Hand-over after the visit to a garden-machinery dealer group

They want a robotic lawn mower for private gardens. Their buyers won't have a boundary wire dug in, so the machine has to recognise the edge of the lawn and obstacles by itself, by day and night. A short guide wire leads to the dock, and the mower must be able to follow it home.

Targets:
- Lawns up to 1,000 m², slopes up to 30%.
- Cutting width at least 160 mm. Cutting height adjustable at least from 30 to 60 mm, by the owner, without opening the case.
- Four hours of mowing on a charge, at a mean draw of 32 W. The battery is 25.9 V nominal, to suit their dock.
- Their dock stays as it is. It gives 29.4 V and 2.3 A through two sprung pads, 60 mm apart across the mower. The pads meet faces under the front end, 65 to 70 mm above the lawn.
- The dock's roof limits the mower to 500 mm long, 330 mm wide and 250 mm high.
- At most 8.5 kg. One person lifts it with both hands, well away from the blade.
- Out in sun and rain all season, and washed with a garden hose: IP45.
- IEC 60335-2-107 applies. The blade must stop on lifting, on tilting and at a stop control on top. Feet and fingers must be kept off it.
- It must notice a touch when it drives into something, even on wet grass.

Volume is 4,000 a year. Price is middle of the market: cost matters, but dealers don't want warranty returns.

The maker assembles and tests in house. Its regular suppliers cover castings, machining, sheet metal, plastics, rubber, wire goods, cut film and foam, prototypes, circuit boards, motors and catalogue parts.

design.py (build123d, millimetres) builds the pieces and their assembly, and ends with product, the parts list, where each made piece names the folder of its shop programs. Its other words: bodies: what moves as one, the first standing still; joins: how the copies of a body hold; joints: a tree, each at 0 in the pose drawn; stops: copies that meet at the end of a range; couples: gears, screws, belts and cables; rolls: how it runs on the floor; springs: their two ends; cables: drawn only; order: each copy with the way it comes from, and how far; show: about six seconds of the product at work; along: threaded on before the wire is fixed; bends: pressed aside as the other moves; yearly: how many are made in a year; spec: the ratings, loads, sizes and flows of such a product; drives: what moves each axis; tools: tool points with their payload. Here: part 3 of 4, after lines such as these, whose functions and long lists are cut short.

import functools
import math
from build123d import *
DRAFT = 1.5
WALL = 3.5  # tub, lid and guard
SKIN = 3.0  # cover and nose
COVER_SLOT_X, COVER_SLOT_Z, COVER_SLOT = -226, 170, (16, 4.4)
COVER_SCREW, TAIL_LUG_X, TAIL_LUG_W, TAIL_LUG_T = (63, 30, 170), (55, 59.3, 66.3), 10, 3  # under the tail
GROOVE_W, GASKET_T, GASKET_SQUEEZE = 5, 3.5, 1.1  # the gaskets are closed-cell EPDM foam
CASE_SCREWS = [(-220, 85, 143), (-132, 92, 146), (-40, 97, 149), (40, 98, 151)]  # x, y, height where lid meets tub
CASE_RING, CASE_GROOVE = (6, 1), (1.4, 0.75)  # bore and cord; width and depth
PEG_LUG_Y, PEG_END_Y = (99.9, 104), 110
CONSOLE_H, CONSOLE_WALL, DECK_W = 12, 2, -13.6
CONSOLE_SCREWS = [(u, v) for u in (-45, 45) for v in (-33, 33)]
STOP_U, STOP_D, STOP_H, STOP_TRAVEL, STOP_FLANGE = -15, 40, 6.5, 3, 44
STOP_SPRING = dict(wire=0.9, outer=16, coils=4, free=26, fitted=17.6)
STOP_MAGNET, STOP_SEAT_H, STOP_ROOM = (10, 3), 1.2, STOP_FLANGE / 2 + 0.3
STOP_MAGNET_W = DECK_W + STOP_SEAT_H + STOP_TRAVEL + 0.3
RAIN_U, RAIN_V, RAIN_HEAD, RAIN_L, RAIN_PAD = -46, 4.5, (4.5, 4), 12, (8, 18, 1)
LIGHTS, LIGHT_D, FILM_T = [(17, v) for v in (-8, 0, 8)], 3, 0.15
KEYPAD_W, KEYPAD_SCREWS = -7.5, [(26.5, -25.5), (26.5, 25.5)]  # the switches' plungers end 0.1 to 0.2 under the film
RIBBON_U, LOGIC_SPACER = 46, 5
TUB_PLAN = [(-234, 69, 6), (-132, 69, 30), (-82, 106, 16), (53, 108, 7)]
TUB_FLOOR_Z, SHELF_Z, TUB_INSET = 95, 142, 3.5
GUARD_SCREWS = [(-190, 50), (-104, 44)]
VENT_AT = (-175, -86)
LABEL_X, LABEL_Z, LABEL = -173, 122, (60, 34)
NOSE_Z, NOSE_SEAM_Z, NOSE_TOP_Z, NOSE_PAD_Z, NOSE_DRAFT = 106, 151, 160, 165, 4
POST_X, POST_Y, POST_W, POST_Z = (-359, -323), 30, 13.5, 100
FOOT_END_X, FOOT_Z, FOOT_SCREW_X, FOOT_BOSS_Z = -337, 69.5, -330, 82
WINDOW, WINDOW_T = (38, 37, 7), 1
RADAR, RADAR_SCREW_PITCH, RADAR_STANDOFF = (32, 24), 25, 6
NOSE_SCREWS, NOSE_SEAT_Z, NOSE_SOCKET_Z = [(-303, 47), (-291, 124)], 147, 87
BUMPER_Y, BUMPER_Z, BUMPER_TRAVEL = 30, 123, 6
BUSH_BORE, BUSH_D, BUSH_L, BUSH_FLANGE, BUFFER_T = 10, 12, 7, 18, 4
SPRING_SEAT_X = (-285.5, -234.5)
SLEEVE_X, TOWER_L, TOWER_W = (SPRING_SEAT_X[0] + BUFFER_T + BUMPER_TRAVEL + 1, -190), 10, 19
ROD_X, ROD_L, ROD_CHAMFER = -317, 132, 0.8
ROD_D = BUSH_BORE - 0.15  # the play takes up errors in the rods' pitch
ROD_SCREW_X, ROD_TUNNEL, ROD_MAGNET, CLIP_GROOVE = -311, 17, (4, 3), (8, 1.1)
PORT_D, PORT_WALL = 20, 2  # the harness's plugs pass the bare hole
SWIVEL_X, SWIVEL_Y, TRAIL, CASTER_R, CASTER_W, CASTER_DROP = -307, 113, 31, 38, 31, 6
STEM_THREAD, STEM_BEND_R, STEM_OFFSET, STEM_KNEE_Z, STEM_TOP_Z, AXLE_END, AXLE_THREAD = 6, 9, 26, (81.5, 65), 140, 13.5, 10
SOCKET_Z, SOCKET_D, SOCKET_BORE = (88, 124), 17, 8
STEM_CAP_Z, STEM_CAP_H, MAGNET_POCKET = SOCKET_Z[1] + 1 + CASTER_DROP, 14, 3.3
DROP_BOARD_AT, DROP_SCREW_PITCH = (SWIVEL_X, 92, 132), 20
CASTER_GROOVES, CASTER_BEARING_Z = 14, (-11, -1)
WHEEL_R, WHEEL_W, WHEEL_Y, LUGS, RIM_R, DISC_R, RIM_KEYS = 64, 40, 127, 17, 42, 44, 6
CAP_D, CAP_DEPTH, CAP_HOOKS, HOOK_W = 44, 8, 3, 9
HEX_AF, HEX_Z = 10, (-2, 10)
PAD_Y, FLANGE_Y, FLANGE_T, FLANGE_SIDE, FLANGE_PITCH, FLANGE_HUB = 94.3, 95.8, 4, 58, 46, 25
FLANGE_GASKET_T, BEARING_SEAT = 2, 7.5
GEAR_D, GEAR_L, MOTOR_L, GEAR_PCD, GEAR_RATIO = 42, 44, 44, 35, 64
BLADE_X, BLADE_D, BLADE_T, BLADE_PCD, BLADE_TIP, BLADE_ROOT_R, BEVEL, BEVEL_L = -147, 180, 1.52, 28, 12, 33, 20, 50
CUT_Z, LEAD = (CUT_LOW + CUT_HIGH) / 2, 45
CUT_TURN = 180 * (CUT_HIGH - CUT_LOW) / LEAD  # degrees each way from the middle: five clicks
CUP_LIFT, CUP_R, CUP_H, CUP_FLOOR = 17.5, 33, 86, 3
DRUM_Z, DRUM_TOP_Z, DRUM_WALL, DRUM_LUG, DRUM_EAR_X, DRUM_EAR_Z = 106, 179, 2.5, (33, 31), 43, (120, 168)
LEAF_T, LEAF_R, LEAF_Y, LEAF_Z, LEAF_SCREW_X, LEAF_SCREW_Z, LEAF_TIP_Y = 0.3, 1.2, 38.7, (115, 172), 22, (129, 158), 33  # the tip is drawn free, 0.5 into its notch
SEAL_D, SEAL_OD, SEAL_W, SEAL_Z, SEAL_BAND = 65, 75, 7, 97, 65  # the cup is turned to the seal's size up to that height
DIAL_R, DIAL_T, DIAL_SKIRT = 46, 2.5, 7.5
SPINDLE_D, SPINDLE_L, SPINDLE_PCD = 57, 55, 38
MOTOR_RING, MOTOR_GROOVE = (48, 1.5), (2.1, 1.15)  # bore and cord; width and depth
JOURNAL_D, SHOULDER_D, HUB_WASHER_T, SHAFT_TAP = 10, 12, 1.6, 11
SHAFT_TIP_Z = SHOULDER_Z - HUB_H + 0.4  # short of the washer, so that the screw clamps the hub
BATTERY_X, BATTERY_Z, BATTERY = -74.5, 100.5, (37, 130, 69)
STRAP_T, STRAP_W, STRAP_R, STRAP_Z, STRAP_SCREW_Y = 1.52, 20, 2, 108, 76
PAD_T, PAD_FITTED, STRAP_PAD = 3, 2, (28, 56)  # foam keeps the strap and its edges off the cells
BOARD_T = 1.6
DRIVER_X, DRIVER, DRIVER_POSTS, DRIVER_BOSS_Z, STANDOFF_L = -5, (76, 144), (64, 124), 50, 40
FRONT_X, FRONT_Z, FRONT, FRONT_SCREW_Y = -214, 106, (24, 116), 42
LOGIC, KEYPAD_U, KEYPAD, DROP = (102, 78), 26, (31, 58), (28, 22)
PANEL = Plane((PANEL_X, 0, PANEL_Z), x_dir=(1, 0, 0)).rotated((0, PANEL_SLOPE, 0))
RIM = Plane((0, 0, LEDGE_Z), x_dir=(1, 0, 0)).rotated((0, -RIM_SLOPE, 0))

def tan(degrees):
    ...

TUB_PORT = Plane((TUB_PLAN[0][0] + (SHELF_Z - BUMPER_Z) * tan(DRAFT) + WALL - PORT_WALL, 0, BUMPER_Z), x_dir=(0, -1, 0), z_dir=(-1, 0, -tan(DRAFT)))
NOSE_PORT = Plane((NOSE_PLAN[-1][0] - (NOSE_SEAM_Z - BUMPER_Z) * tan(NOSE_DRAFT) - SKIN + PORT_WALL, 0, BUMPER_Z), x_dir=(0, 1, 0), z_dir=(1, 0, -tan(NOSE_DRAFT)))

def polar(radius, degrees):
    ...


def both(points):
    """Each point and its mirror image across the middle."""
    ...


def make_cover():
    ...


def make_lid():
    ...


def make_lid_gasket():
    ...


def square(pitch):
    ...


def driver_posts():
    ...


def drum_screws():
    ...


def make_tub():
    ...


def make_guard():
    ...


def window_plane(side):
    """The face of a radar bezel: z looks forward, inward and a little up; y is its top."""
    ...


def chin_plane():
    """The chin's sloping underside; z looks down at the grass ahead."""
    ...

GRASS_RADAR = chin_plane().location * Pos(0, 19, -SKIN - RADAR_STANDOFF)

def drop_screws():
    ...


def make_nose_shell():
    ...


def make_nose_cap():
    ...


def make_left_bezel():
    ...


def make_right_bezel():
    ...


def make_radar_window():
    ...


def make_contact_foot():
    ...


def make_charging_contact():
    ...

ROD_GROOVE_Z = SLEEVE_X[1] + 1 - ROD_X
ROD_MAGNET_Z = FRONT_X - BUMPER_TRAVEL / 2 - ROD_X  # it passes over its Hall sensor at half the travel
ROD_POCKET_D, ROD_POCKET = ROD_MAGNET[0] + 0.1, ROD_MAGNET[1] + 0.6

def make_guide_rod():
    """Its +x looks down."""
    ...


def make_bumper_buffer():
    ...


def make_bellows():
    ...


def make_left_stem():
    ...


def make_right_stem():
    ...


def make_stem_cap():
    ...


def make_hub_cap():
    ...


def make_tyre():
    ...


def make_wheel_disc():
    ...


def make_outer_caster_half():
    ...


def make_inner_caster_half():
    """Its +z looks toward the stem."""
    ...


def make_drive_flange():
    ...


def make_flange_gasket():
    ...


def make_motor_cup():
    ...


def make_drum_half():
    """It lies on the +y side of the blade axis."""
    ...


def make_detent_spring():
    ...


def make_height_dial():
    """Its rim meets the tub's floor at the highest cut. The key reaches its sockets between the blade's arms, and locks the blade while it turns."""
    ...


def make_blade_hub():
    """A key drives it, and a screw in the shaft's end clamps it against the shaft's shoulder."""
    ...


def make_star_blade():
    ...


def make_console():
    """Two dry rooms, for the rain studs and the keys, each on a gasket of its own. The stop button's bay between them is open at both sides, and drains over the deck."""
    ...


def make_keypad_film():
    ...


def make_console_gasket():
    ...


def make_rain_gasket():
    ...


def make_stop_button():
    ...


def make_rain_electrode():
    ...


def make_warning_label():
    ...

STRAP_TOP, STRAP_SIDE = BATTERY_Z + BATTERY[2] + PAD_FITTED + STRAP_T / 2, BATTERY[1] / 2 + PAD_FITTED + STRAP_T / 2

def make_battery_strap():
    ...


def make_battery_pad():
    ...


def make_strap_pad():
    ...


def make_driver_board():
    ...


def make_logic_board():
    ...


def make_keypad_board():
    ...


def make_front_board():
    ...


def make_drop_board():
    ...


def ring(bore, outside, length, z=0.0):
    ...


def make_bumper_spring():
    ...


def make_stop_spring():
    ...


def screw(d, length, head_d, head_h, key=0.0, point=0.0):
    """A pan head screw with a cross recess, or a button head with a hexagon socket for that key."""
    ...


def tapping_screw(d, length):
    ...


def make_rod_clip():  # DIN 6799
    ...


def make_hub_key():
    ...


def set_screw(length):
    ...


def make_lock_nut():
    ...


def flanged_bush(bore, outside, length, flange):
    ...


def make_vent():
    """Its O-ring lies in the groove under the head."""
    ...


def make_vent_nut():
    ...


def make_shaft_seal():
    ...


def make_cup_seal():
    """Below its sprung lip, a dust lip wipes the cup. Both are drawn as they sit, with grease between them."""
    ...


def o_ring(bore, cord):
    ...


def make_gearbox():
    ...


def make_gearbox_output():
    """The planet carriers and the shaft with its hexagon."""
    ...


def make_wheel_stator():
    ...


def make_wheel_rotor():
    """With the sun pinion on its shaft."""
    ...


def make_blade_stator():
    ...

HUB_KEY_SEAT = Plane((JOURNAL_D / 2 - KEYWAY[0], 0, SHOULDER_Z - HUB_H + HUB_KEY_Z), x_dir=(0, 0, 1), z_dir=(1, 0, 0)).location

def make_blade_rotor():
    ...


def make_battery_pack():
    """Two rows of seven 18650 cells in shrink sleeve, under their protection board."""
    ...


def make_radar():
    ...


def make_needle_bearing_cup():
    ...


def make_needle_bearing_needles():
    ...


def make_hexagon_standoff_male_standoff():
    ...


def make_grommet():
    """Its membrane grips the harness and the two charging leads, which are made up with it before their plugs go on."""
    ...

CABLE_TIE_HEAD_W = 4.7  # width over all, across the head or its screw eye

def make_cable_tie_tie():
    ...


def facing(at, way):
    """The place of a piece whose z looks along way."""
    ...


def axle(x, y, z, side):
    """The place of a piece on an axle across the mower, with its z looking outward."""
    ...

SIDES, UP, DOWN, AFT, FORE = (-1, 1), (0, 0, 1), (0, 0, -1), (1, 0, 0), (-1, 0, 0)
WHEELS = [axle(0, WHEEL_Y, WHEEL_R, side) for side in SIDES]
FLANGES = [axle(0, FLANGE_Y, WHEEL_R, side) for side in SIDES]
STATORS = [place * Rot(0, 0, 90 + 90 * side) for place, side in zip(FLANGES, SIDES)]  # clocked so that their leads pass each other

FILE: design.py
RODS = [Plane((ROD_X, side * BUMPER_Y, BUMPER_Z), x_dir=DOWN, z_dir=AFT).location for side in SIDES]
STRAP_PADS = [*[Pos(BATTERY_X, side * (STRAP_PAD[1] / 2 + 4), STRAP_TOP - STRAP_T / 2) * Rot(180, 0, 0) for side in SIDES],
              *[axle(BATTERY_X, STRAP_SIDE - STRAP_T / 2 - PAD_T, (STRAP_Z + STRAP_TOP) / 2 - 1, side) for side in SIDES]]
CASTERS = [axle(SWIVEL_X + TRAIL, SWIVEL_Y, CASTER_R, side) for side in SIDES]
SWIVELS = [Pos(SWIVEL_X, side * SWIVEL_Y) for side in SIDES]
BEZELS = [window_plane(side).location for side in SIDES]
RADARS = [*[place * Pos(0, 0, -SKIN - RADAR_STANDOFF) for place in BEZELS], GRASS_RADAR]
DROP_BOARDS = [Pos(DROP_BOARD_AT[0], side * DROP_BOARD_AT[1], DROP_BOARD_AT[2]) * Rot(0, 0, 90 - 90 * side) for side in SIDES]
DRUMS = [Pos(BLADE_X, 0) * Rot(0, 0, 90 - 90 * side) for side in SIDES]
CUP = Pos(BLADE_X, 0, CUT_Z + CUP_LIFT)
HUB = Pos(BLADE_X, 0, CUT_Z + BLADE_T)
DECK = PANEL.location
LOGIC_W = DECK_W - WALL - LOGIC_SPACER
LOGIC_BOARD = DECK * Pos(0, 0, LOGIC_W) * Rot(180, 0, 0)
KEYPAD_BOARD = DECK * Pos(KEYPAD_U, 0, KEYPAD_W - BOARD_T)
DRIVER_BOARD = Pos(DRIVER_X, 0, DRIVER_BOSS_Z + STANDOFF_L)
FRONT_BOARD = Pos(FRONT_X, 0, FRONT_Z)
FLIP = Rot(180, 0, 0)
LABEL_PLANE = Plane((LABEL_X, (SHELF_Z - LABEL_Z) * tan(DRAFT) - TUB_PLAN[0][1], LABEL_Z), x_dir=(1, 0, 0), z_dir=(0, -1, -tan(DRAFT)))

if __name__ == "__main__":
    tiny, short, middle, long = tapping_screw(2.2, 6.5), tapping_screw(2.9, 6.5), tapping_screw(2.9, 9.5), tapping_screw(2.9, 19)
    mount, heavy = tapping_screw(3.5, 9.5), tapping_screw(3.5, 13)
    case_screw, motor_screw, gear_screw, board_screw = screw(4, 10, 8, 3.1), screw(4, 12, 8, 3.1), screw(3, 10, 5.6, 2.4), screw(3, 6, 5.6, 2.4)
    blade_screw, wheel_screw = screw(4, 8, 7.6, 2.2, key=2.5), screw(5, 12, 9.5, 2.75, key=3)
    case_insert, board_insert = ring(4, 5, 6, -6), ring(3, 4, 6, -6)
    case_ring, case_washer, wheel_washer, axle_washer = o_ring(*CASE_RING), ring(4.3, 9, 0.8), ring(5.3, 15, 1.2), ring(6, 12, 1.2)

    axle_spacer, board_spacer, magnet, rod_magnet = ring(6.2, 9.5, 4), ring(3.2, 6, LOGIC_SPACER), ring(0, 6, 3), ring(0, *ROD_MAGNET)
    cover_peg, peg_insert, gear_washer = set_screw(10), ring(4, 5, 4, -4), ring(3.2, 6, 0.5)
    caster_inner, caster_outer, drive_inner, drive_outer = ring(6, 10.2, 6), ring(10.6, 19, 6), ring(12, 15.8, 6), ring(16.3, 24, 6)
    needle_cup, needles, light_pipe = make_needle_bearing_cup(), make_needle_bearing_needles(), ring(0, LIGHT_D, 6, -6)
    stem_bush, bumper_bush = flanged_bush(6.06, 8.04, 8, 12), flanged_bush(BUSH_BORE + 0.04, BUSH_D + 0.05, BUSH_L, BUSH_FLANGE)  # oversize, for H7 bores
    window, radar, foot, contact, bellows = make_radar_window(), make_radar(), make_contact_foot(), make_charging_contact(), make_bellows()
    tyre, disc, hub_cap, outer_half, inner_half = make_tyre(), make_wheel_disc(), make_hub_cap(), make_outer_caster_half(), make_inner_caster_half()
    flange, flange_gasket, shaft_seal, stem_cap, drop_board = make_drive_flange(), make_flange_gasket(), make_shaft_seal(), make_stem_cap(), make_drop_board()
    gearbox, output, stator, rotor = make_gearbox(), make_gearbox_output(), make_wheel_stator(), make_wheel_rotor()
    drum, leaf, electrode, bumper_spring = make_drum_half(), make_detent_spring(), make_rain_electrode(), make_bumper_spring()
    guide_rod, rod_clip, buffer, strap_pad = make_guide_rod(), make_rod_clip(), make_bumper_buffer(), make_strap_pad()
    lock_nut, standoff, grommet = make_lock_nut(), make_hexagon_standoff_male_standoff(), make_grommet()
    assembly = Compound(children=[
        Location() * make_tub(),  # Tub-1
        Location() * make_lid(),  # Lid-1
        Location() * make_cover(),  # Cover-1
        Location() * make_guard(),  # Guard-1
        RIM.location * Pos(0, 0, -WALL - GASKET_T) * make_lid_gasket(),  # Lid gasket-1
        LABEL_PLANE.location * make_warning_label(),  # Warning label-1
        facing((*VENT_AT, SHELF_Z), DOWN) * make_vent(),  # Vent-1
        Pos(*VENT_AT, SHELF_Z - 0.575) * o_ring(12, 1.5),  # Vent O-ring-1
        Pos(*VENT_AT, SHELF_Z + WALL) * make_vent_nut(),  # Vent nut-1
        *[facing(at, DOWN) * case_insert for at in both(CASE_SCREWS)],  # Case insert
        *[Pos(x, y, z - CASE_GROOVE[1] / 2) * case_ring for x, y, z in both(CASE_SCREWS)],  # Case O-ring
        *[facing((x, y, z - WALL), DOWN) * case_washer for x, y, z in both(CASE_SCREWS)],  # Case washer
        *[facing((x, y, z - WALL - 0.8), DOWN) * case_screw for x, y, z in both(CASE_SCREWS)],  # Case screw
        *[facing((x, y, z - TAIL_LUG_T), DOWN) * middle for x, y, z in both([COVER_SCREW])],  # Cover screw
        *[facing((COVER_SLOT_X, side * PEG_LUG_Y[1], COVER_SLOT_Z), (0, side, 0)) * peg_insert for side in SIDES],  # Peg insert
        *[facing((COVER_SLOT_X, side * PEG_END_Y, COVER_SLOT_Z), (0, side, 0)) * cover_peg for side in SIDES],  # Cover peg
        *[facing((x, y, TUB_FLOOR_Z - WALL), DOWN) * heavy for x, y in both(GUARD_SCREWS)],  # Guard screw
        DECK * make_console(),  # Console-1
        DECK * make_keypad_film(),  # Keypad film-1
        *[DECK * Pos(u, v, FILM_T) * light_pipe for u, v in LIGHTS],  # Light pipe
        DECK * Pos(0, 0, DECK_W) * make_console_gasket(),  # Console gasket-1
        DECK * Pos(0, 0, DECK_W) * make_rain_gasket(),  # Rain gasket-1
        DECK * Pos(STOP_U, 0) * make_stop_button(),  # Stop button-1
        DECK * Pos(STOP_U, 0, DECK_W) * make_stop_spring(),  # Stop spring-1
        DECK * Pos(STOP_U, 0, STOP_MAGNET_W) * ring(0, *STOP_MAGNET),  # Stop magnet-1
        *[DECK * Pos(RAIN_U, side * RAIN_V, RAIN_PAD[2]) * electrode for side in SIDES],  # Rain electrode
        KEYPAD_BOARD * make_keypad_board(),  # Keypad board-1
        *[DECK * Pos(u, v, KEYPAD_W - BOARD_T) * FLIP * tiny for u, v in KEYPAD_SCREWS],  # Keypad screw
        LOGIC_BOARD * make_logic_board(),  # Logic board-1
        *[DECK * Pos(u, v, LOGIC_W) * board_spacer for u, v in CONSOLE_SCREWS],  # Board spacer
        *[DECK * Pos(u, v, LOGIC_W - BOARD_T) * FLIP * long for u, v in CONSOLE_SCREWS],  # Console screw
        DRIVER_BOARD * make_driver_board(),  # Driver board-1
        *[Pos(x, y, DRIVER_BOSS_Z) * board_insert for x, y in driver_posts()],  # Standoff insert
        *[Pos(x, y, DRIVER_BOSS_Z) * standoff for x, y in driver_posts()],  # Standoff
        *[Pos(x, y, DRIVER_BOSS_Z + STANDOFF_L + BOARD_T) * board_screw for x, y in driver_posts()],  # Driver board screw
        FRONT_BOARD * make_front_board(),  # Front board-1
        *[Pos(x, y, FRONT_Z + BOARD_T) * middle for x, y in both([(FRONT_X, FRONT_SCREW_Y)])],  # Front board screw
        Pos(BATTERY_X, 0, TUB_FLOOR_Z + WALL) * make_battery_pad(),  # Battery pad-1
        Pos(BATTERY_X, 0, BATTERY_Z) * make_battery_pack(),  # Battery pack-1
        Pos(BATTERY_X, 0) * make_battery_strap(),  # Battery strap-1
        *[place * strap_pad for place in STRAP_PADS],  # Strap pad
        *[Pos(BATTERY_X, side * STRAP_SCREW_Y, STRAP_Z + STRAP_T) * mount for side in SIDES],  # Strap screw
        *[place * flange for place in FLANGES],  # Drive flange
        *[place * Pos(0, 0, -FLANGE_GASKET_T) * flange_gasket for place in FLANGES],  # Flange gasket
        *[place * gearbox for place in FLANGES],  # Gearbox
        *[place * output for place in FLANGES],  # Gearbox output
        *[place * stator for place in STATORS],  # Wheel motor stator
        *[place * rotor for place in FLANGES],  # Wheel motor rotor
        *[place * Pos(0, 0, 1.5) * drive_outer for place in FLANGES],  # Drive bearing outer ring
        *[place * Pos(0, 0, 1.5) * drive_inner for place in FLANGES],  # Drive bearing inner ring
        *[place * Pos(0, 0, 10) * needle_cup for place in FLANGES],  # Needle bearing cup
        *[place * Pos(0, 0, 10) * needles for place in FLANGES],  # Needle bearing needles
        *[place * Pos(0, 0, FLANGE_HUB - 4) * shaft_seal for place in FLANGES],  # Shaft seal
        *[place * Pos(*polar(GEAR_PCD / 2, 90 * k), FLANGE_T) * gear_washer for place in FLANGES for k in range(4)],  # Gearbox washer
        *[place * Pos(*polar(GEAR_PCD / 2, 90 * k), FLANGE_T + 0.5) * gear_screw for place in FLANGES for k in range(4)],  # Gearbox screw
        *[place * Pos(x, y, FLANGE_T) * heavy for place in FLANGES for x, y in square(FLANGE_PITCH)],  # Flange screw
        *[place * disc for place in WHEELS],  # Wheel disc
        *[place * tyre for place in WHEELS],  # Tyre
        *[place * Pos(0, 0, HEX_Z[1] + 3) * wheel_washer for place in WHEELS],  # Wheel washer
        *[place * Pos(0, 0, HEX_Z[1] + 4.2) * wheel_screw for place in WHEELS],  # Wheel screw
        *[place * Pos(0, 0, HEX_Z[1] + 3 + CAP_DEPTH) * hub_cap for place in WHEELS],  # Hub cap
        *[place * Pos(0, 0, CASTER_W / 2 + 1.5) * hub_cap for place in CASTERS],  # Hub cap
        Pos(BLADE_X, 0, SEAL_Z) * make_cup_seal(),  # Cup seal-1
        CUP * Pos(0, 0, CUP_FLOOR - MOTOR_GROOVE[1] / 2) * o_ring(*MOTOR_RING),  # Motor O-ring-1
        *[place * drum for place in DRUMS],  # Drum half
        *[place * facing((DRUM_EAR_X, 3, z), (0, 1, 0)) * middle for place in DRUMS for z in DRUM_EAR_Z],  # Drum screw
        *[place * leaf for place in DRUMS],  # Detent spring
        *[place * facing((LEAF_SCREW_X, LEAF_Y + LEAF_T, z), (0, 1, 0)) * short for place in DRUMS for z in LEAF_SCREW_Z],  # Detent screw
        *[Pos(x, y, DRUM_Z + 3) * middle for x, y in drum_screws()],  # Drum foot screw
        CUP * make_motor_cup(),  # Motor cup-1
        CUP * Pos(0, 0, -DIAL_T) * make_height_dial(),  # Height dial-1
        CUP * Pos(0, 0, CUP_FLOOR) * make_blade_stator(),  # Blade motor stator-1
        CUP * Pos(0, 0, CUP_FLOOR) * make_blade_rotor(),  # Blade motor rotor-1
        *[CUP * Pos(*polar(SPINDLE_PCD / 2, 90 * k), -DIAL_T) * FLIP * motor_screw for k in range(4)],  # Motor screw
        HUB * make_blade_hub(),  # Blade hub-1
        CUP * Pos(0, 0, CUP_FLOOR) * HUB_KEY_SEAT * make_hub_key(),  # Hub key-1
        HUB * FLIP * ring(4.3, 12, HUB_WASHER_T),  # Hub washer-1
        HUB * FLIP * Pos(0, 0, HUB_WASHER_T) * screw(4, 10, 7.6, 2.2, key=2.5),  # Hub screw-1
        Pos(BLADE_X, 0, CUT_Z) * make_star_blade(),  # Star blade-1
        *[HUB * Pos(*polar(BLADE_PCD / 2, 45 + 90 * k), -BLADE_T) * FLIP * blade_screw for k in range(4)],  # Blade screw
        *[facing((x, side * BUMPER_Y, BUMPER_Z), way) * bumper_bush for x, way in zip(SLEEVE_X, (FORE, AFT)) for side in SIDES],  # Bumper bush
        *[facing((SPRING_SEAT_X[0], side * BUMPER_Y, BUMPER_Z), AFT) * bumper_spring for side in SIDES],  # Bumper spring
        *[facing((SPRING_SEAT_X[0], side * BUMPER_Y, BUMPER_Z), AFT) * bellows for side in SIDES],  # Bellows
        *[facing((SPRING_SEAT_X[0], side * BUMPER_Y, BUMPER_Z), AFT) * buffer for side in SIDES],  # Bumper buffer
        *[place * guide_rod for place in RODS],  # Guide rod
        *[Pos(ROD_SCREW_X, side * BUMPER_Y, BUMPER_Z + ROD_TUNNEL / 2) * case_screw for side in SIDES],  # Rod screw
        *[place * Pos(0, 0, ROD_GROOVE_Z) * rod_clip for place in RODS],  # Rod clip
        *[place * facing((ROD_D / 2 - ROD_POCKET, 0, ROD_MAGNET_Z), (1, 0, 0)) * rod_magnet for place in RODS],  # Bumper magnet
        *[port.location * grommet for port in (TUB_PORT, NOSE_PORT)],  # Grommet
        TUB_PORT.location * Pos(0, 0, -PORT_WALL - 2.5 - CABLE_TIE_HEAD_W / 2) * Rot(90, 0, 0) * make_cable_tie_tie(),  # Cable tie-1
        Location() * make_nose_shell(),  # Nose shell-1
        Location() * make_nose_cap(),  # Nose cap-1
        *[facing((x, y, NOSE_SEAT_Z - SKIN), DOWN) * middle for x, y in both(NOSE_SCREWS)],  # Nose screw
        BEZELS[0] * make_left_bezel(),  # Left bezel-1
        BEZELS[1] * make_right_bezel(),  # Right bezel-1
        *[place * Pos(0, 0, -WINDOW_T - 0.6) * window for place in BEZELS],  # Radar window
        *[place * radar for place in RADARS],  # Radar
        *[place * Pos(way * RADAR_SCREW_PITCH / 2, 0, -1.2) * FLIP * tiny for place in RADARS for way in SIDES],  # Radar screw
        *[place * drop_board for place in DROP_BOARDS],  # Drop board
        *[Pos(x, y, DROP_BOARD_AT[2] + BOARD_T) * middle for x, y in drop_screws()],  # Drop board screw
        *[Pos(0, side * POST_Y) * foot for side in SIDES],  # Contact foot
        *[Pos(0, side * POST_Y) * contact for side in SIDES],  # Charging contact
        *[facing((FOOT_SCREW_X, side * POST_Y, POST_Z - 3), DOWN) * middle for side in SIDES],  # Foot screw
        *[place * facing((0, 0, z), way) * stem_bush for z, way in zip(SOCKET_Z, (DOWN, UP)) for place in SWIVELS],  # Stem bush
        SWIVELS[0] * make_left_stem(),  # Left stem-1
        SWIVELS[1] * make_right_stem(),  # Right stem-1
        *[place * Pos(0, 0, STEM_CAP_Z) * stem_cap for place in SWIVELS],  # Stem cap
        *[place * Pos(0, 0, STEM_CAP_Z + STEM_CAP_H - MAGNET_POCKET) * magnet for place in SWIVELS],  # Drop magnet
        *[place * outer_half for place in CASTERS],  # Outer caster half
        *[place * FLIP * inner_half for place in CASTERS],  # Inner caster half
        *[place * Pos(0, 0, z) * caster_outer for place in CASTERS for z in CASTER_BEARING_Z],  # Caster bearing outer ring
        *[place * Pos(0, 0, z) * caster_inner for place in CASTERS for z in CASTER_BEARING_Z],  # Caster bearing inner ring
        *[place * Pos(0, 0, z - 4) * axle_spacer for place in CASTERS for z in CASTER_BEARING_Z],  # Axle spacer
        *[place * Pos(0, 0, CASTER_BEARING_Z[0] - 5.2) * axle_washer for place in CASTERS],  # Axle washer
        *[place * Pos(0, 0, CASTER_BEARING_Z[1] + 6) * lock_nut for place in CASTERS],  # Axle nut
    ])


def made(name, material, finish, **more):
    return {name: {"folder": name.lower().replace(" ", "_"), "material": material, "finish": finish, **more}}


def bought(names, what, **more):
    return {name: {"bought": what, **more} for name in names.split(", ")}


def copies(name, *numbers):
    """Copies of a piece by their numbers, or all up to one number."""
    return [f"{name}-{k}" for k in (range(1, numbers[0] + 1) if len(numbers) == 1 else numbers)]


def point(place, x=0.0, y=0.0, z=0.0):
    return [round(v, 3) for v in (place * Pos(x, y, z)).position]


def put(names, way, travel):
    return {"put": [names] if isinstance(names, str) else names, "from": [round(v, 5) for v in way], "travel": travel}


def tapped(d, pitch, start, end, male=False):
    return {"male": male, "d": d, "pitch": pitch, "from": list(start), "to": list(end)}


def stem_threads(side):
    return [tapped(6, 1, (0, 0, STEM_TOP_Z), (0, 0, STEM_CAP_Z), True), tapped(6, 1, (TRAIL, side * AXLE_END, CASTER_R), (TRAIL, side * (AXLE_END - AXLE_THREAD), CASTER_R), True)]


BLACK, GREY, STEEL = "#26262a plastic", "#303034 plastic", "stainless steel"
GEARMOTOR = "brushless motor 42 mm, 24 V 20 W, Hall sensors, rear lead, with three-stage planetary gearbox 64:1 and hexagon output"
SPINDLE = "brushless motor 57 mm, 24 V 60 W, 4000 rpm, Hall sensors, sealed ball bearings, stepped shaft 10 mm with keyway and M4 end"
DRIVE_BEARING, CASTER_BEARING = "deep groove ball bearing 6901-2RS, 12 x 24 x 6", "deep groove ball bearing 626-2RS, 6 x 19 x 6, stainless"
NORMAL, INWARD = tuple(PANEL.z_dir), tuple(-PANEL.z_dir)
HANDS = [(1, "left", -1), (2, "right", 1)]
SHAFT_END = WHEEL_Y + HEX_Z[1] - FLANGE_Y - 0.2

pieces = {
    **made("Tub", "PC-ABS", GREY), **made("Lid", "PC-ABS", GREY), **made("Cover", "ASA", "#4a7dbb paint"), **made("Guard", "PP-GF30", GREY),
    **made("Lid gasket", "foam", "black foam"), **made("Warning label", "PVC", "#f0d830 plastic"),
    **made("Console", "ASA", BLACK), **made("Keypad film", "PET", "#38383a plastic", flexible=True), **made("Console gasket", "foam", "black foam"), **made("Rain gasket", "foam", "black foam"),
    **made("Stop button", "ASA", "#d21f26 plastic"), **made("Stop spring", "stainless steel 304", STEEL), **made("Rain electrode", "stainless steel 304", STEEL),
    **made("Keypad board", "FR4", "green"), **made("Logic board", "FR4", "green"), **made("Driver board", "FR4", "green"), **made("Front board", "FR4", "green"), **made("Drop board", "FR4", "green"),
    **made("Battery pad", "foam", "dark grey foam"), **made("Strap pad", "foam", "dark grey foam"), **made("Battery strap", "stainless steel 304", STEEL),
    **made("Drive flange", "PBT-GF30", BLACK), **made("Flange gasket", "rubber EPDM", "black rubber"),
    **made("Wheel disc", "PP-GF30", GREY), **made("Tyre", "rubber NR", "black rubber"), **made("Hub cap", "PP", GREY),
    **made("Drum half", "acetal (POM)", "white plastic"), **made("Detent spring", "stainless spring steel 301", STEEL, flexible=True),
    **made("Motor cup", "PBT-GF30", BLACK), **made("Height dial", "PA6-GF30", BLACK),
    **made("Blade hub", "aluminium 6061-T6", "aluminium"), **made("Star blade", "stainless spring steel 301", STEEL),
    **made("Bumper spring", "stainless steel 304", STEEL), **made("Bellows", "rubber EPDM", "black rubber", flexible=True), **made("Bumper buffer", "rubber EPDM", "black rubber"),
    **made("Guide rod", "stainless steel 303", STEEL, threads=[tapped(4, 0.7, (-ROD_D / 2, 0, ROD_SCREW_X - ROD_X), (ROD_D / 2, 0, ROD_SCREW_X - ROD_X))]),
    **made("Nose shell", "ASA", GREY), **made("Nose cap", "ASA", GREY), **made("Left bezel", "ASA", GREY), **made("Right bezel", "ASA", GREY), **made("Radar window", "PC", "#1c1c22 plastic"),
    **made("Contact foot", "ASA", GREY), **made("Charging contact", "brass C260", "nickel"),
    **made("Left stem", "stainless steel 304", STEEL, threads=stem_threads(-1)), **made("Right stem", "stainless steel 304", STEEL, threads=stem_threads(1)),
    **made("Stem cap", "brass C360", "brass", threads=[tapped(6, 1, (0, 0, 0), (0, 0, STEM_CAP_H - MAGNET_POCKET))]),
    **made("Outer caster half", "PP", BLACK), **made("Inner caster half", "PP", BLACK),
    **bought("Gearbox", GEARMOTOR, material="steel", finish="bright steel", grams=215, threads=[tapped(3, 0.5, (*polar(GEAR_PCD / 2, 90 * k), 0), (*polar(GEAR_PCD / 2, 90 * k), -7)) for k in range(4)]),
    **bought("Gearbox output", GEARMOTOR, material="hardened steel", finish="bright steel", grams=155, threads=[tapped(5, 0.8, (0, 0, SHAFT_END), (0, 0, SHAFT_END - 12))]),
    **bought("Wheel motor stator", GEARMOTOR, material="steel", finish="blackened steel", grams=230),
    **bought("Wheel motor rotor", GEARMOTOR, material="steel", finish="bright steel", grams=80),
    **bought("Blade motor stator", SPINDLE, material="steel", finish="blackened steel", grams=490, threads=[tapped(4, 0.7, (*polar(SPINDLE_PCD / 2, 90 * k), 0), (*polar(SPINDLE_PCD / 2, 90 * k), 8)) for k in range(4)]),
    **bought("Blade motor rotor", SPINDLE, material="steel", finish="bright steel", grams=170, threads=[tapped(4, 0.7, (0, 0, SHAFT_TIP_Z), (0, 0, SHAFT_TIP_Z + SHAFT_TAP))]),
    **bought("Hub key", "parallel key DIN6885 A 3 x 3 x 10, steel C45", material="steel C45", finish="bright steel", grams=0.66),
    **bought("Hub washer", "heavy washer DIN 7349 M4, 4.3 x 12 x 1.6, stainless", material="stainless steel 304", finish=STEEL, grams=1.2),
    **bought("Battery pack", "lithium-ion battery pack 7S2P 18650, 25.9 V 7.0 Ah, with protection board and thermistor", material="cells in shrink sleeve", finish="#2b62c4 plastic", grams=760),
    **bought("Radar", "60 GHz pulse radar module, 3.3 V 0.2 W, I2C with an address pin for three addresses, conformally coated", material="FR4", finish="green", grams=4),
    **bought("Drive bearing outer ring", DRIVE_BEARING, material="bearing steel 100Cr6", finish="bright steel", grams=7.5), **bought("Drive bearing inner ring", DRIVE_BEARING, material="bearing steel 100Cr6", finish="bright steel", grams=3.5),
    **bought("Caster bearing outer ring", CASTER_BEARING, material="stainless steel 440C", finish=STEEL, grams=6), **bought("Caster bearing inner ring", CASTER_BEARING, material="stainless steel 440C", finish=STEEL, grams=2.3),
    **bought("Needle bearing cup", "drawn cup needle bearing HK1210, 12 x 16 x 10", material="case-hardened sheet steel", finish="bright steel", grams=2.5),
    **bought("Needle bearing needles", "drawn cup needle bearing HK1210, 12 x 16 x 10", material="bearing steel 100Cr6", finish="bright steel", grams=2.1),
    **bought("Shaft seal", "rotary shaft seal G 12 x 16 x 3, nbr", material="rubber", finish="black rubber", grams=0.6),
    **bought("Bumper bush", "flanged composite bush 10 x 12 x 7, flange 18", material="mild steel strip with sintered bronze and PTFE lining", finish="tin-plated steel", grams=2.87),
    **bought("Stem bush", "flanged plain bush 6 x 8 x 8, flange 12, plastic", material="filled pa6 with solid lubricant", finish="dark grey plastic", grams=0.35),
    **bought("Cup seal", "rotary shaft seal 65 x 75 x 7, type AS, nbr, packed with silicone grease", material="rubber", finish="black rubber", grams=14),
    **bought("Standoff", "male-female hexagon standoff M3 x 40 + 6, 5.5 across flats, brass", material="brass", finish="brass", grams=8.9, threads=[tapped(3, 0.5, (0, 0, -0.75), (0, 0, -6), True), tapped(3, 0.5, (0, 0, STANDOFF_L), (0, 0, STANDOFF_L - 6))]),
    **bought("Grommet", "membrane grommet for a 20 mm hole, 2 mm panel, EPDM, IP67, pierced by its cables", material="rubber", finish="black rubber", grams=2.1),
    **bought("Vent", "screw-in membrane vent M12 x 1.5, IP68", material="pa6", finish="black plastic", grams=2, threads=[tapped(12, 1.5, (0, 0, 0), (0, 0, -8.5), True)]),
    **bought("Vent nut", "lock nut M12 x 1.5, 17 across flats, nylon", material="pa6", finish="black plastic", grams=0.8, threads=[tapped(12, 1.5, (0, 0, 0), (0, 0, 5))]), **bought("Vent O-ring", "ORING 12x1.5"),
    **bought("Light pipe", "light pipe 3 x 6, clear polycarbonate", material="PC", finish="clear", grams=0.06),
    **bought("Board spacer", "round spacer M3 x 5, bore 3.2, outside 6, nylon", material="pa6", finish="natural white nylon", grams=0.12),
    **bought("Axle spacer", "round spacer M6 x 4, bore 6.2, outside 9.5, stainless", material="stainless steel 304", finish=STEEL, grams=1.3),
    **bought("Axle washer", "support washer DIN 988 S6 x 12, stainless", material="stainless steel 304", finish=STEEL, grams=0.8),
    **bought("Wheel washer", "large washer ISO 7093 M5 x 15, stainless", material="stainless steel 304", finish=STEEL, grams=1.5),
    **bought("Gearbox washer", "sealing washer ISO 7092 M3, 3.2 x 6 x 0.5, nylon", material="pa6", finish="natural white nylon", grams=0.01),
    **bought("Cable tie", "cable tie 2.5 x 100, nylon, 80 N", material="pa66", finish="natural white nylon", grams=0.3, flexible=True),
    **bought("Motor O-ring", "ORING 48x1.5"), **bought("Stop magnet", "MAGNET 10x3"), **bought("Drop magnet", "MAGNET 6x3"), **bought("Bumper magnet", "MAGNET 4x3"),
    **bought("Case insert", "INSERT M4x6"), **bought("Peg insert", "INSERT M4x4"), **bought("Standoff insert", "INSERT M3x6"), **bought("Rod clip", "DIN6799 8", finish=STEEL),
    **bought("Case O-ring", "ORING 6x1"), **bought("Case washer", "ISO7089 M4", finish=STEEL), **bought("Axle nut", "ISO7040 M6", finish=STEEL),
    **bought("Case screw, Rod screw", "ISO7045 M4x10", finish=STEEL), **bought("Motor screw", "ISO7045 M4x12", finish=STEEL), **bought("Gearbox screw", "ISO7045 M3x10", finish=STEEL), **bought("Driver board screw", "ISO7045 M3x6"),
    **bought("Blade screw", "ISO7380 M4x8", finish=STEEL), **bought("Wheel screw", "ISO7380 M5x12", finish=STEEL), **bought("Hub screw", "ISO7380 M4x10", finish=STEEL), **bought("Cover peg", "ISO4026 M4x10", finish=STEEL),
    **bought("Keypad screw, Radar screw", "TAPPING 2.2x6.5"), **bought("Detent screw", "TAPPING 2.9x6.5"), **bought("Console screw", "TAPPING 2.9x19"),
    **bought("Cover screw, Front board screw, Drum screw, Drum foot screw, Nose screw, Drop board screw, Foot screw", "TAPPING 2.9x9.5", finish=STEEL),
    **bought("Strap screw", "TAPPING 3.5x9.5", finish=STEEL), **bought("Flange screw, Guard screw", "TAPPING 3.5x13", finish=STEEL),
}

bodies = {
    "chassis": ["Tub-1"],
    "nose": ["Nose shell-1", "Nose cap-1", "Left bezel-1", "Right bezel-1", "Grommet-2", *copies("Nose screw", 4), *copies("Radar", 3), *copies("Radar screw", 6), *copies("Drop board screw", 4), *copies("Stem bush", 4),
             *[copy for name in ("Radar window", "Drop board", "Contact foot", "Charging contact", "Foot screw", "Guide rod", "Rod screw", "Rod clip", "Bumper buffer", "Bumper magnet") for copy in copies(name, 2)]],
    "cup": ["Motor cup-1", "Height dial-1", "Motor O-ring-1", "Blade motor stator-1", *copies("Motor screw", 4)],
    "blade": ["Blade motor rotor-1", "Blade hub-1", "Hub key-1", "Hub washer-1", "Hub screw-1", "Star blade-1", *copies("Blade screw", 4)],
    "stop button": ["Stop button-1", "Stop magnet-1"],
}
joints = [
    {"name": "cutting height", "type": "screw", "on": "chassis", "moves": "cup", "at": point(CUP), "axis": UP, "pitch": LEAD, "range": [-CUT_TURN, CUT_TURN], "holds_by": ["Detent spring-1", "Motor cup-1"]},  # both leaves hold it, and the seal's friction
    {"name": "blade", "type": "hinge", "on": "cup", "moves": "blade", "at": point(HUB), "axis": UP},
    {"name": "bumper", "type": "slide", "on": "chassis", "moves": "nose", "at": [SLEEVE_X[0], 0, BUMPER_Z], "axis": AFT, "range": [0, BUMPER_TRAVEL]},
    {"name": "stop", "type": "slide", "on": "chassis", "moves": "stop button", "at": point(DECK, STOP_U), "axis": INWARD, "range": [0, STOP_TRAVEL]},
]
stops = [
    {"joint": "cutting height", "at": -CUT_TURN, "between": ["Motor cup-1", "Drum half-1"]}, {"joint": "cutting height", "at": CUT_TURN, "between": ["Height dial-1", "Tub-1"]},
    {"joint": "bumper", "at": 0, "between": ["Rod clip-1", "Bumper bush-3"]}, {"joint": "bumper", "at": BUMPER_TRAVEL, "between": ["Bumper buffer-1", "Bumper bush-1"]},
    {"joint": "stop", "at": 0, "between": ["Stop button-1", "Console-1"]}, {"joint": "stop", "at": STOP_TRAVEL, "between": ["Stop button-1", "Lid-1"]},
]
joins = [
    ["Warning label-1", "Tub-1", "glue"], ["Keypad film-1", "Console-1", "glue"], ["Battery pad-1", "Tub-1", "glue"], ["Lid gasket-1", "Lid-1", "glue"], ["Stop magnet-1", "Stop button-1", "glue"],
    ["Left bezel-1", "Nose shell-1", "glue"], ["Right bezel-1", "Nose shell-1", "glue"], ["Grommet-1", "Tub-1", "snap"], ["Grommet-2", "Nose shell-1", "snap"],
    *[[copy, "Console-1", "glue"] for copy in copies("Light pipe", 3)], *[[copy, "Battery strap-1", "glue"] for copy in copies("Strap pad", 4)],
    ["Console gasket-1", "Lid-1", "glue"], ["Rain gasket-1", "Lid-1", "glue"], ["Cup seal-1", "Tub-1", "press"],
    # the knurled inserts are set with heat, and the bushes pressed cold
    *[[copy, "Lid-1", "press"] for copy in copies("Case insert", 8) + copies("Peg insert", 2)],
    *[[copy, "Tub-1", "press"] for copy in copies("Standoff insert", 4) + copies("Bumper bush", 4)],
    *[[copy, "Nose shell-1", "press"] for copy in copies("Guide rod", 2) + copies("Stem bush", 4)],
]
# Threadlocker, on what turns, shakes or isn't drawn tight; it can be undone
joins += [["Hub screw-1", "Blade motor rotor-1", "glue"], *[[copy, "Blade hub-1", "glue"] for copy in copies("Blade screw", 4)], *[[copy, "Blade motor stator-1", "glue"] for copy in copies("Motor screw", 4)]]
joins += [[f"{screw_name}-{k}", f"{nut_name}-{k}", "glue"] for screw_name, nut_name in (("Wheel screw", "Gearbox output"), ("Rod screw", "Guide rod"), ("Cover peg", "Peg insert")) for k in (1, 2)]
joins += [[copy, f"Gearbox-{k // 4 + 1}", "glue"] for k, copy in enumerate(copies("Gearbox screw", 8))] + [[f"Stem cap-{k}", f"{hand.title()} stem-1", "glue"] for k, hand, _ in HANDS]
springs = [{"copy": "Stop spring-1", "from": ["chassis", point(DECK, STOP_U, 0, DECK_W)], "to": ["stop button", point(DECK, STOP_U, 0, DECK_W + STOP_SPRING["fitted"])]}]
couples, drives, wheels = [], [{"joint": "blade", "by": ["Blade motor stator-1", "Blade motor rotor-1"], "rated": 0.14, "peak": 0.28, "speed": 24000}], []

for k, hand, side in HANDS:
    two, stem_copy = (2 * k - 1, 2 * k), f"{hand.title()} stem-1"
    bodies[f"{hand} wheel"] = [f"{name}-{k}" for name in ("Gearbox output", "Drive bearing inner ring", "Needle bearing needles", "Wheel disc", "Tyre", "Wheel washer", "Wheel screw", "Hub cap")]
    bodies[f"{hand} rotor"] = [f"Wheel motor rotor-{k}"]
    bodies[f"{hand} stem"] = [stem_copy, *[f"{name}-{k}" for name in ("Stem cap", "Drop magnet", "Axle washer", "Axle nut")], *copies("Caster bearing inner ring", *two), *copies("Axle spacer", *two)]
    bodies[f"{hand} caster"] = [f"Outer caster half-{k}", f"Inner caster half-{k}", f"Hub cap-{k + 2}", *copies("Caster bearing outer ring", *two)]
    joints += [
        {"name": f"{hand} drive", "type": "hinge", "on": "chassis", "moves": f"{hand} wheel", "at": point(WHEELS[k - 1]), "axis": [0, -1, 0]},
        {"name": f"{hand} motor", "type": "hinge", "on": "chassis", "moves": f"{hand} rotor", "at": point(FLANGES[k - 1], z=-GEAR_L - MOTOR_L / 2), "axis": [0, -1, 0]},
        {"name": f"{hand} swivel", "type": "turn-slide", "on": "nose", "moves": f"{hand} stem", "at": point(SWIVELS[k - 1], z=NOSE_Z), "axis": DOWN, "range": {"slide": [0, CASTER_DROP]}, "holds_by": "load", "lifted": True},  # it swivels on the ground, and drops only when lifted
        {"name": f"{hand} caster roll", "type": "hinge", "on": f"{hand} stem", "moves": f"{hand} caster", "at": point(CASTERS[k - 1]), "axis": [0, -1, 0]},
    ]
    stops += [{"joint": f"{hand} swivel.slide", "at": 0, "between": [f"Stem cap-{k}", "Nose cap-1"]}, {"joint": f"{hand} swivel.slide", "at": CASTER_DROP, "between": [f"Stem cap-{k}", f"Stem bush-{k + 2}"]}]
    couples.append({"follows": f"{hand} motor", "drive": f"{hand} drive", "ratio": GEAR_RATIO, "between": [f"Wheel motor rotor-{k}", f"Gearbox output-{k}"], "unit": True})
    drives.append({"joint": f"{hand} drive", "by": [f"Wheel motor stator-{k}", f"Wheel motor rotor-{k}"], "rated": 2.0, "peak": 4.0, "speed": 420})
    wheels += [[f"{hand} drive", f"Tyre-{k}"], [f"{hand} caster roll", f"Inner caster half-{k}"]]
    springs += [{"copy": f"{name}-{k}", "from": ["nose", [SPRING_SEAT_X[0], side * BUMPER_Y, BUMPER_Z]], "to": ["chassis", [SPRING_SEAT_X[1], side * BUMPER_Y, BUMPER_Z]]} for name in ("Bumper spring", "Bellows")]
    joins += [
        *[[f"{name}-{k}", f"Drive flange-{k}", "press"] for name in ("Drive bearing outer ring", "Needle bearing cup", "Shaft seal")],
        [f"Drive bearing inner ring-{k}", f"Gearbox output-{k}", "press"], [f"Hub cap-{k}", f"Wheel disc-{k}", "snap"],
        [f"Tyre-{k}", f"Wheel disc-{k}", "press"],  # stretched over the rim and its keys
        [f"Axle washer-{k}", stem_copy, "weld"], [f"Outer caster half-{k}", f"Inner caster half-{k}", "weld"], [f"Hub cap-{k + 2}", f"Outer caster half-{k}", "snap"],  # by TIG, and by ultrasound
        *[[copy, f"Inner caster half-{k}", "press"] for copy in copies("Caster bearing outer ring", *two)],
        [f"Drop magnet-{k}", f"Stem cap-{k}", "glue"], [f"Bumper magnet-{k}", f"Guide rod-{k}", "glue"], [f"Bumper buffer-{k}", "Nose shell-1", "glue"], [f"Rain electrode-{k}", "Console-1", "glue"],
        [f"Radar window-{k}", f"{hand.title()} bezel-1", "glue"], [f"Charging contact-{k}", f"Contact foot-{k}", "glue"],
    ]


def bezel_steps(k, hand, side):
    out = window_plane(side).z_dir
    return [{"group": f"{hand} radar", "steps": [{"put": [f"{hand.title()} bezel-1"]}, put(f"Radar window-{k}", out, 10), put(f"Radar-{k}", -out, 15), put(copies("Radar screw", 2 * k - 1, 2 * k), -out, 12)]}, put(f"@{hand} radar", out, 40)]


def foot_steps(k, hand, side):
    return [{"group": f"{hand} foot", "steps": [{"put": [f"Contact foot-{k}"]}, put(f"Charging contact-{k}", DOWN, 25)]}, put(f"@{hand} foot", DOWN, 20), put(f"Foot screw-{k}", DOWN, 30)]


def rod_steps(k, hand, side):
    return [{"group": f"{hand} rod", "steps": [{"put": [f"Guide rod-{k}"]}, put(f"Bumper magnet-{k}", DOWN, 10)]}, put(f"Bumper buffer-{k}", AFT, 15), put(f"@{hand} rod", AFT, 45), put(f"Rod screw-{k}", UP, 35)]


def stem_steps(k, hand, side):
    return [{"group": f"{hand} stem", "steps": [{"put": [f"{hand.title()} stem-1"]}, put(f"Axle washer-{k}", (0, side, 0), 35)]}, put(f"@{hand} stem", DOWN, 60)]


def drive_steps(k, hand, side):
    out, back, four = (0, side, 0), (0, -side, 0), range(4 * k - 3, 4 * k + 1)
    return [
        {"group": f"{hand} drive", "steps": [
            {"put": [f"Drive flange-{k}"]}, put([f"Drive bearing outer ring-{k}", f"Drive bearing inner ring-{k}"], back, 12),
            # a sleeve in the flange's empty bore backs the inner ring while the shaft is drawn in by its end thread; needle bearing and seal then go on over the shaft
            put([f"{name}-{k}" for name in ("Gearbox", "Gearbox output", "Wheel motor stator", "Wheel motor rotor")], back, 50), put(copies("Gearbox washer", *four), out, 30), put(copies("Gearbox screw", *four), out, 35),
            put([f"Needle bearing cup-{k}", f"Needle bearing needles-{k}"], out, 35), put(f"Shaft seal-{k}", out, 25), put(f"Flange gasket-{k}", back, 95)]},
        put(f"@{hand} drive", out, 110), put(copies("Flange screw", *four), out, 40)]


def wheel_steps(k, hand, side):
    out, back, near, far = (0, side, 0), (0, -side, 0), 2 * k - 1, 2 * k
    bearing = lambda n: [f"Caster bearing outer ring-{n}", f"Caster bearing inner ring-{n}"]
    return [
        {"group": f"{hand} wheel", "steps": [{"put": [f"Wheel disc-{k}"]}, put(f"Tyre-{k}", back, 45)]}, put(f"@{hand} wheel", out, 50), put(f"Wheel washer-{k}", out, 15), put(f"Wheel screw-{k}", out, 25), put(f"Hub cap-{k}", out, 20),
        {"group": f"{hand} caster", "steps": [{"put": [f"Inner caster half-{k}"]}, put(bearing(near), back, 15), put(f"Axle spacer-{far}", out, 15), put(bearing(far), out, 12), put(f"Outer caster half-{k}", out, 15)]},
        put(f"Axle spacer-{near}", out, 35), put(f"@{hand} caster", out, 40), put(f"Axle nut-{k}", out, 20), put(f"Hub cap-{k + 2}", out, 20)]


def each_hand(steps):
    return [step for hand in HANDS for step in steps(*hand)]


order = [
    {"put": ["Tub-1"]}, put(copies("Standoff insert", 4), UP, 130), put(copies("Bumper bush", 1, 2), FORE, 15), put(copies("Bumper bush", 3, 4), AFT, 15), put("Warning label-1", (0, -1, 0), 45), put("Vent nut-1", UP, 15), put("Vent O-ring-1", DOWN, 15), put("Vent-1", DOWN, 15),
    {"group": "nose", "steps": [
        {"put": ["Nose shell-1"]}, *each_hand(rod_steps), put("Grommet-2", AFT, 30), put(copies("Stem bush", 1, 2), DOWN, 12), put(copies("Stem bush", 3, 4), UP, 40),
        put("Radar-3", -chin_plane().z_dir, 55), put(copies("Radar screw", 5, 6), -chin_plane().z_dir, 50), *each_hand(bezel_steps), put(copies("Drop board", 2), UP, 30), put(copies("Drop board screw", 4), UP, 30), *each_hand(foot_steps),
        *each_hand(stem_steps), put(copies("Stem cap", 2), UP, 25), put(copies("Drop magnet", 2), UP, 15), put("Nose cap-1", UP, 20), put(copies("Nose screw", 4), DOWN, 70)]},
    put("Front board-1", UP, 60), put(copies("Front board screw", 2), UP, 60),
    *each_hand(drive_steps), put("Cup seal-1", UP, 60),
    {"group": "cutting unit", "steps": [
        {"put": ["Motor cup-1"]}, put("Drum half-1", (0, -1, 0), 45), put("Drum half-2", (0, 1, 0), 45), put(copies("Drum screw", 1, 2), (0, -1, 0), 45), put(copies("Drum screw", 3, 4), (0, 1, 0), 45),
        put("Detent spring-1", (0, -1, 0), 15), put("Detent spring-2", (0, 1, 0), 15), put(copies("Detent screw", 1, 2), (0, -1, 0), 15), put(copies("Detent screw", 3, 4), (0, 1, 0), 15)]},
    put("@cutting unit", UP, 110), put(copies("Drum foot screw", 4), UP, 85), put("Motor O-ring-1", UP, 120), put(["Blade motor stator-1", "Blade motor rotor-1"], UP, 135), put("Hub key-1", AFT, 10), put("Height dial-1", DOWN, 30), put(copies("Motor screw", 4), DOWN, 25),
    put("Blade hub-1", DOWN, 25), put("Hub washer-1", DOWN, 10), put("Hub screw-1", DOWN, 20),
    # the nose comes with its harness: the plugs go through the tub's hole, and the grommet follows them
    put("Grommet-1", TUB_PORT.z_dir, 50), put(copies("Bumper spring", 2), FORE, 45), put(copies("Bellows", 2), FORE, 55), put("@nose", FORE, 105), put(copies("Rod clip", 2), UP, 40), put("Cable tie-1", AFT, 10),
    put(copies("Standoff", 4), UP, 125), put("Driver board-1", UP, 80), put(copies("Driver board screw", 4), UP, 80),
    put("Battery pad-1", UP, 70), put("Battery pack-1", UP, 70), {"group": "strap", "steps": [{"put": ["Battery strap-1"]}, put(copies("Strap pad", 1, 2), DOWN, 70), put("Strap pad-3", (0, 1, 0), 15), put("Strap pad-4", (0, -1, 0), 15)]},
    put("@strap", UP, 70), put(copies("Strap screw", 2), UP, 70),
    {"group": "top", "steps": [
        {"put": ["Lid-1"]}, put(copies("Case insert", 8), DOWN, 20), put("Peg insert-1", (0, -1, 0), 15), put("Peg insert-2", (0, 1, 0), 15), put("Lid gasket-1", DOWN, 20),
        {"group": "console", "steps": [
            {"put": ["Console-1"]}, put("Keypad film-1", NORMAL, 10), put(copies("Light pipe", 3), NORMAL, 10), put(copies("Rain electrode", 2), NORMAL, 15), put("Keypad board-1", INWARD, 15), put(copies("Keypad screw", 2), INWARD, 15), put("Stop button-1", INWARD, 25), put("Stop magnet-1", INWARD, 15)]},
        put(["Console gasket-1", "Rain gasket-1"], NORMAL, 10), put("Stop spring-1", NORMAL, 10), put("@console", NORMAL, 30), put(copies("Board spacer", 4), INWARD, 60), put("Logic board-1", INWARD, 60), put(copies("Console screw", 4), INWARD, 70)]},
    put(copies("Case O-ring", 8), UP, 25), put("@top", UP, 60), put(copies("Case washer", 8), DOWN, 50), put(copies("Case screw", 8), DOWN, 55),
    put("Cover-1", UP, 80), put(copies("Cover screw", 2), DOWN, 30), put("Cover peg-1", (0, -1, 0), 15), put("Cover peg-2", (0, 1, 0), 15),
    put("Guard-1", DOWN, 90), put(copies("Guard screw", 4), DOWN, 30), put("Star blade-1", DOWN, 30), put(copies("Blade screw", 4), DOWN, 20),
    *each_hand(wheel_steps),
]


def socket(body, place, at, way):
    """The end of a cable in a socket on a board; way is 1 if it leaves there, -1 if it arrives."""
    return [body, point(place, *at, BOARD_T), [round(way * v, 4) for v in Plane(place).z_dir]]


def cable(d, colour, *through):
    return {"d": d, "finish": f"{colour} rubber", "through": [list(stop) for stop in through]}


def via(body, *spots):
    return [[body, list(spot)] for spot in spots]


def radar_socket(k, way, x=0.0):
    return ["nose", point(RADARS[k], x, 0, -5.2), [round(-way * v, 4) for v in Plane(RADARS[k]).z_dir]]


def through_grommets(y, z):
    """From inside the tub to inside the nose, with a bow for the bumper's travel."""
    tub, nose = TUB_PORT.origin.X, NOSE_PORT.origin.X
    spots = [("chassis", tub + 8, 0), ("chassis", tub - 3, 0), ("chassis", (tub + nose) / 2, -5), ("nose", nose + 3, 0), ("nose", nose - 5, 0)]
    return [[body, [round(x, 2), y, BUMPER_Z + z + sag], FORE] for body, x, sag in spots]


# Supply rails
#   25.9 V: battery pack, 5 A, 10 A peak, through the 10 A fuse F1 on the driver board, to the three bridges and, by diode D5, the power switch Q1
#   29.4 V: dock, 2.3 A, through the contacts, two 0.75 mm2 wires, the 4 A fuse F2, the charge switch Q3 and diode D2 to the battery
#     The motor controller reads the charging current at a shunt and the pack's thermistor by a lead of its own; it closes Q3 from 0 to 45 C until the current tapers
#     Diode D4 feeds Q1 from the dock ahead of Q3, so that the controller starts even when the pack's protection has opened
#   Q1 feeds the converters. The on/off key or a dock over 20 V closes it; the motor controller keeps it closed, and lets go to switch off. Then no bridge has gate drive
#   12 V: regulator on the driver board, 0.06 A, to the bridges' gates
#   5 V: converter on the driver board, 1 A, to the motors' Hall sensors, the motor controller's regulator and, by the ribbon, the logic board
#   3.3 V: regulator on the logic board, 0.1 A, to controller, stop latch, Bluetooth, tilt sensor and keypad
#   3.3 V: a second regulator there, 0.3 A, to front board, radars and drop boards, so that a fault in the nose leaves the controller running
# Loads
#   left and right wheel motor, 1.1 A, 2.3 A peak, with Hall sensors: a three-phase bridge each (DRV8312, 3.5 A, limited to 2.4 A) with a shunt, by an 8-core lead
#   blade motor, 2.7 A, 5.4 A peak, with Hall sensors: the third bridge, limited to 5.4 A, with a shunt, by an 8-core lead with a loop for the height travel
#   stop button: its magnet nears a Hall sensor on the logic board. At STOP_TRIP, or if magnet or sensor fails, a comparator clears the latch that gives RUN; so do tilt and lift.
#     Only the start key sets it again. Without RUN, gates on the driver board keep every high side off: the bridges can only short the windings, which brakes blade and wheels
#   keys and lights: keypad ribbon; rain electrodes: two wires to the logic board
#   guide-wire coils and bumper sensors (which report at BUMPER_TRIP): front board, by the front harness; radars and drop sensors: nose harness from the front board
#     Each radar's plug straps its address pin differently (low, open, high), and the plugs in the nose are packed with silicone grease
# The ribbon and the front harness are long enough to stand the lid beside the tub; they fold as it closes
# Each ribbon (ten cores) and each harness is drawn as one cord, and the nose harness forks at the grass radar's plug
PACK_LEADS = BATTERY_X + BATTERY[0] / 2 - 1.5, BATTERY_Z + BATTERY[2] - 2
RIBBON_FOLDS = [(-29, 174), (-20, 165), (26, 165), (32, 159.5), (26, 154), (-36, 154), (-42, 148.5), (-36, 143), (26, 143), (32, 137.5), (26, 132), (-12, 132), (-18, 126.5), (-12, 121), (16, 121), (24, 112)]
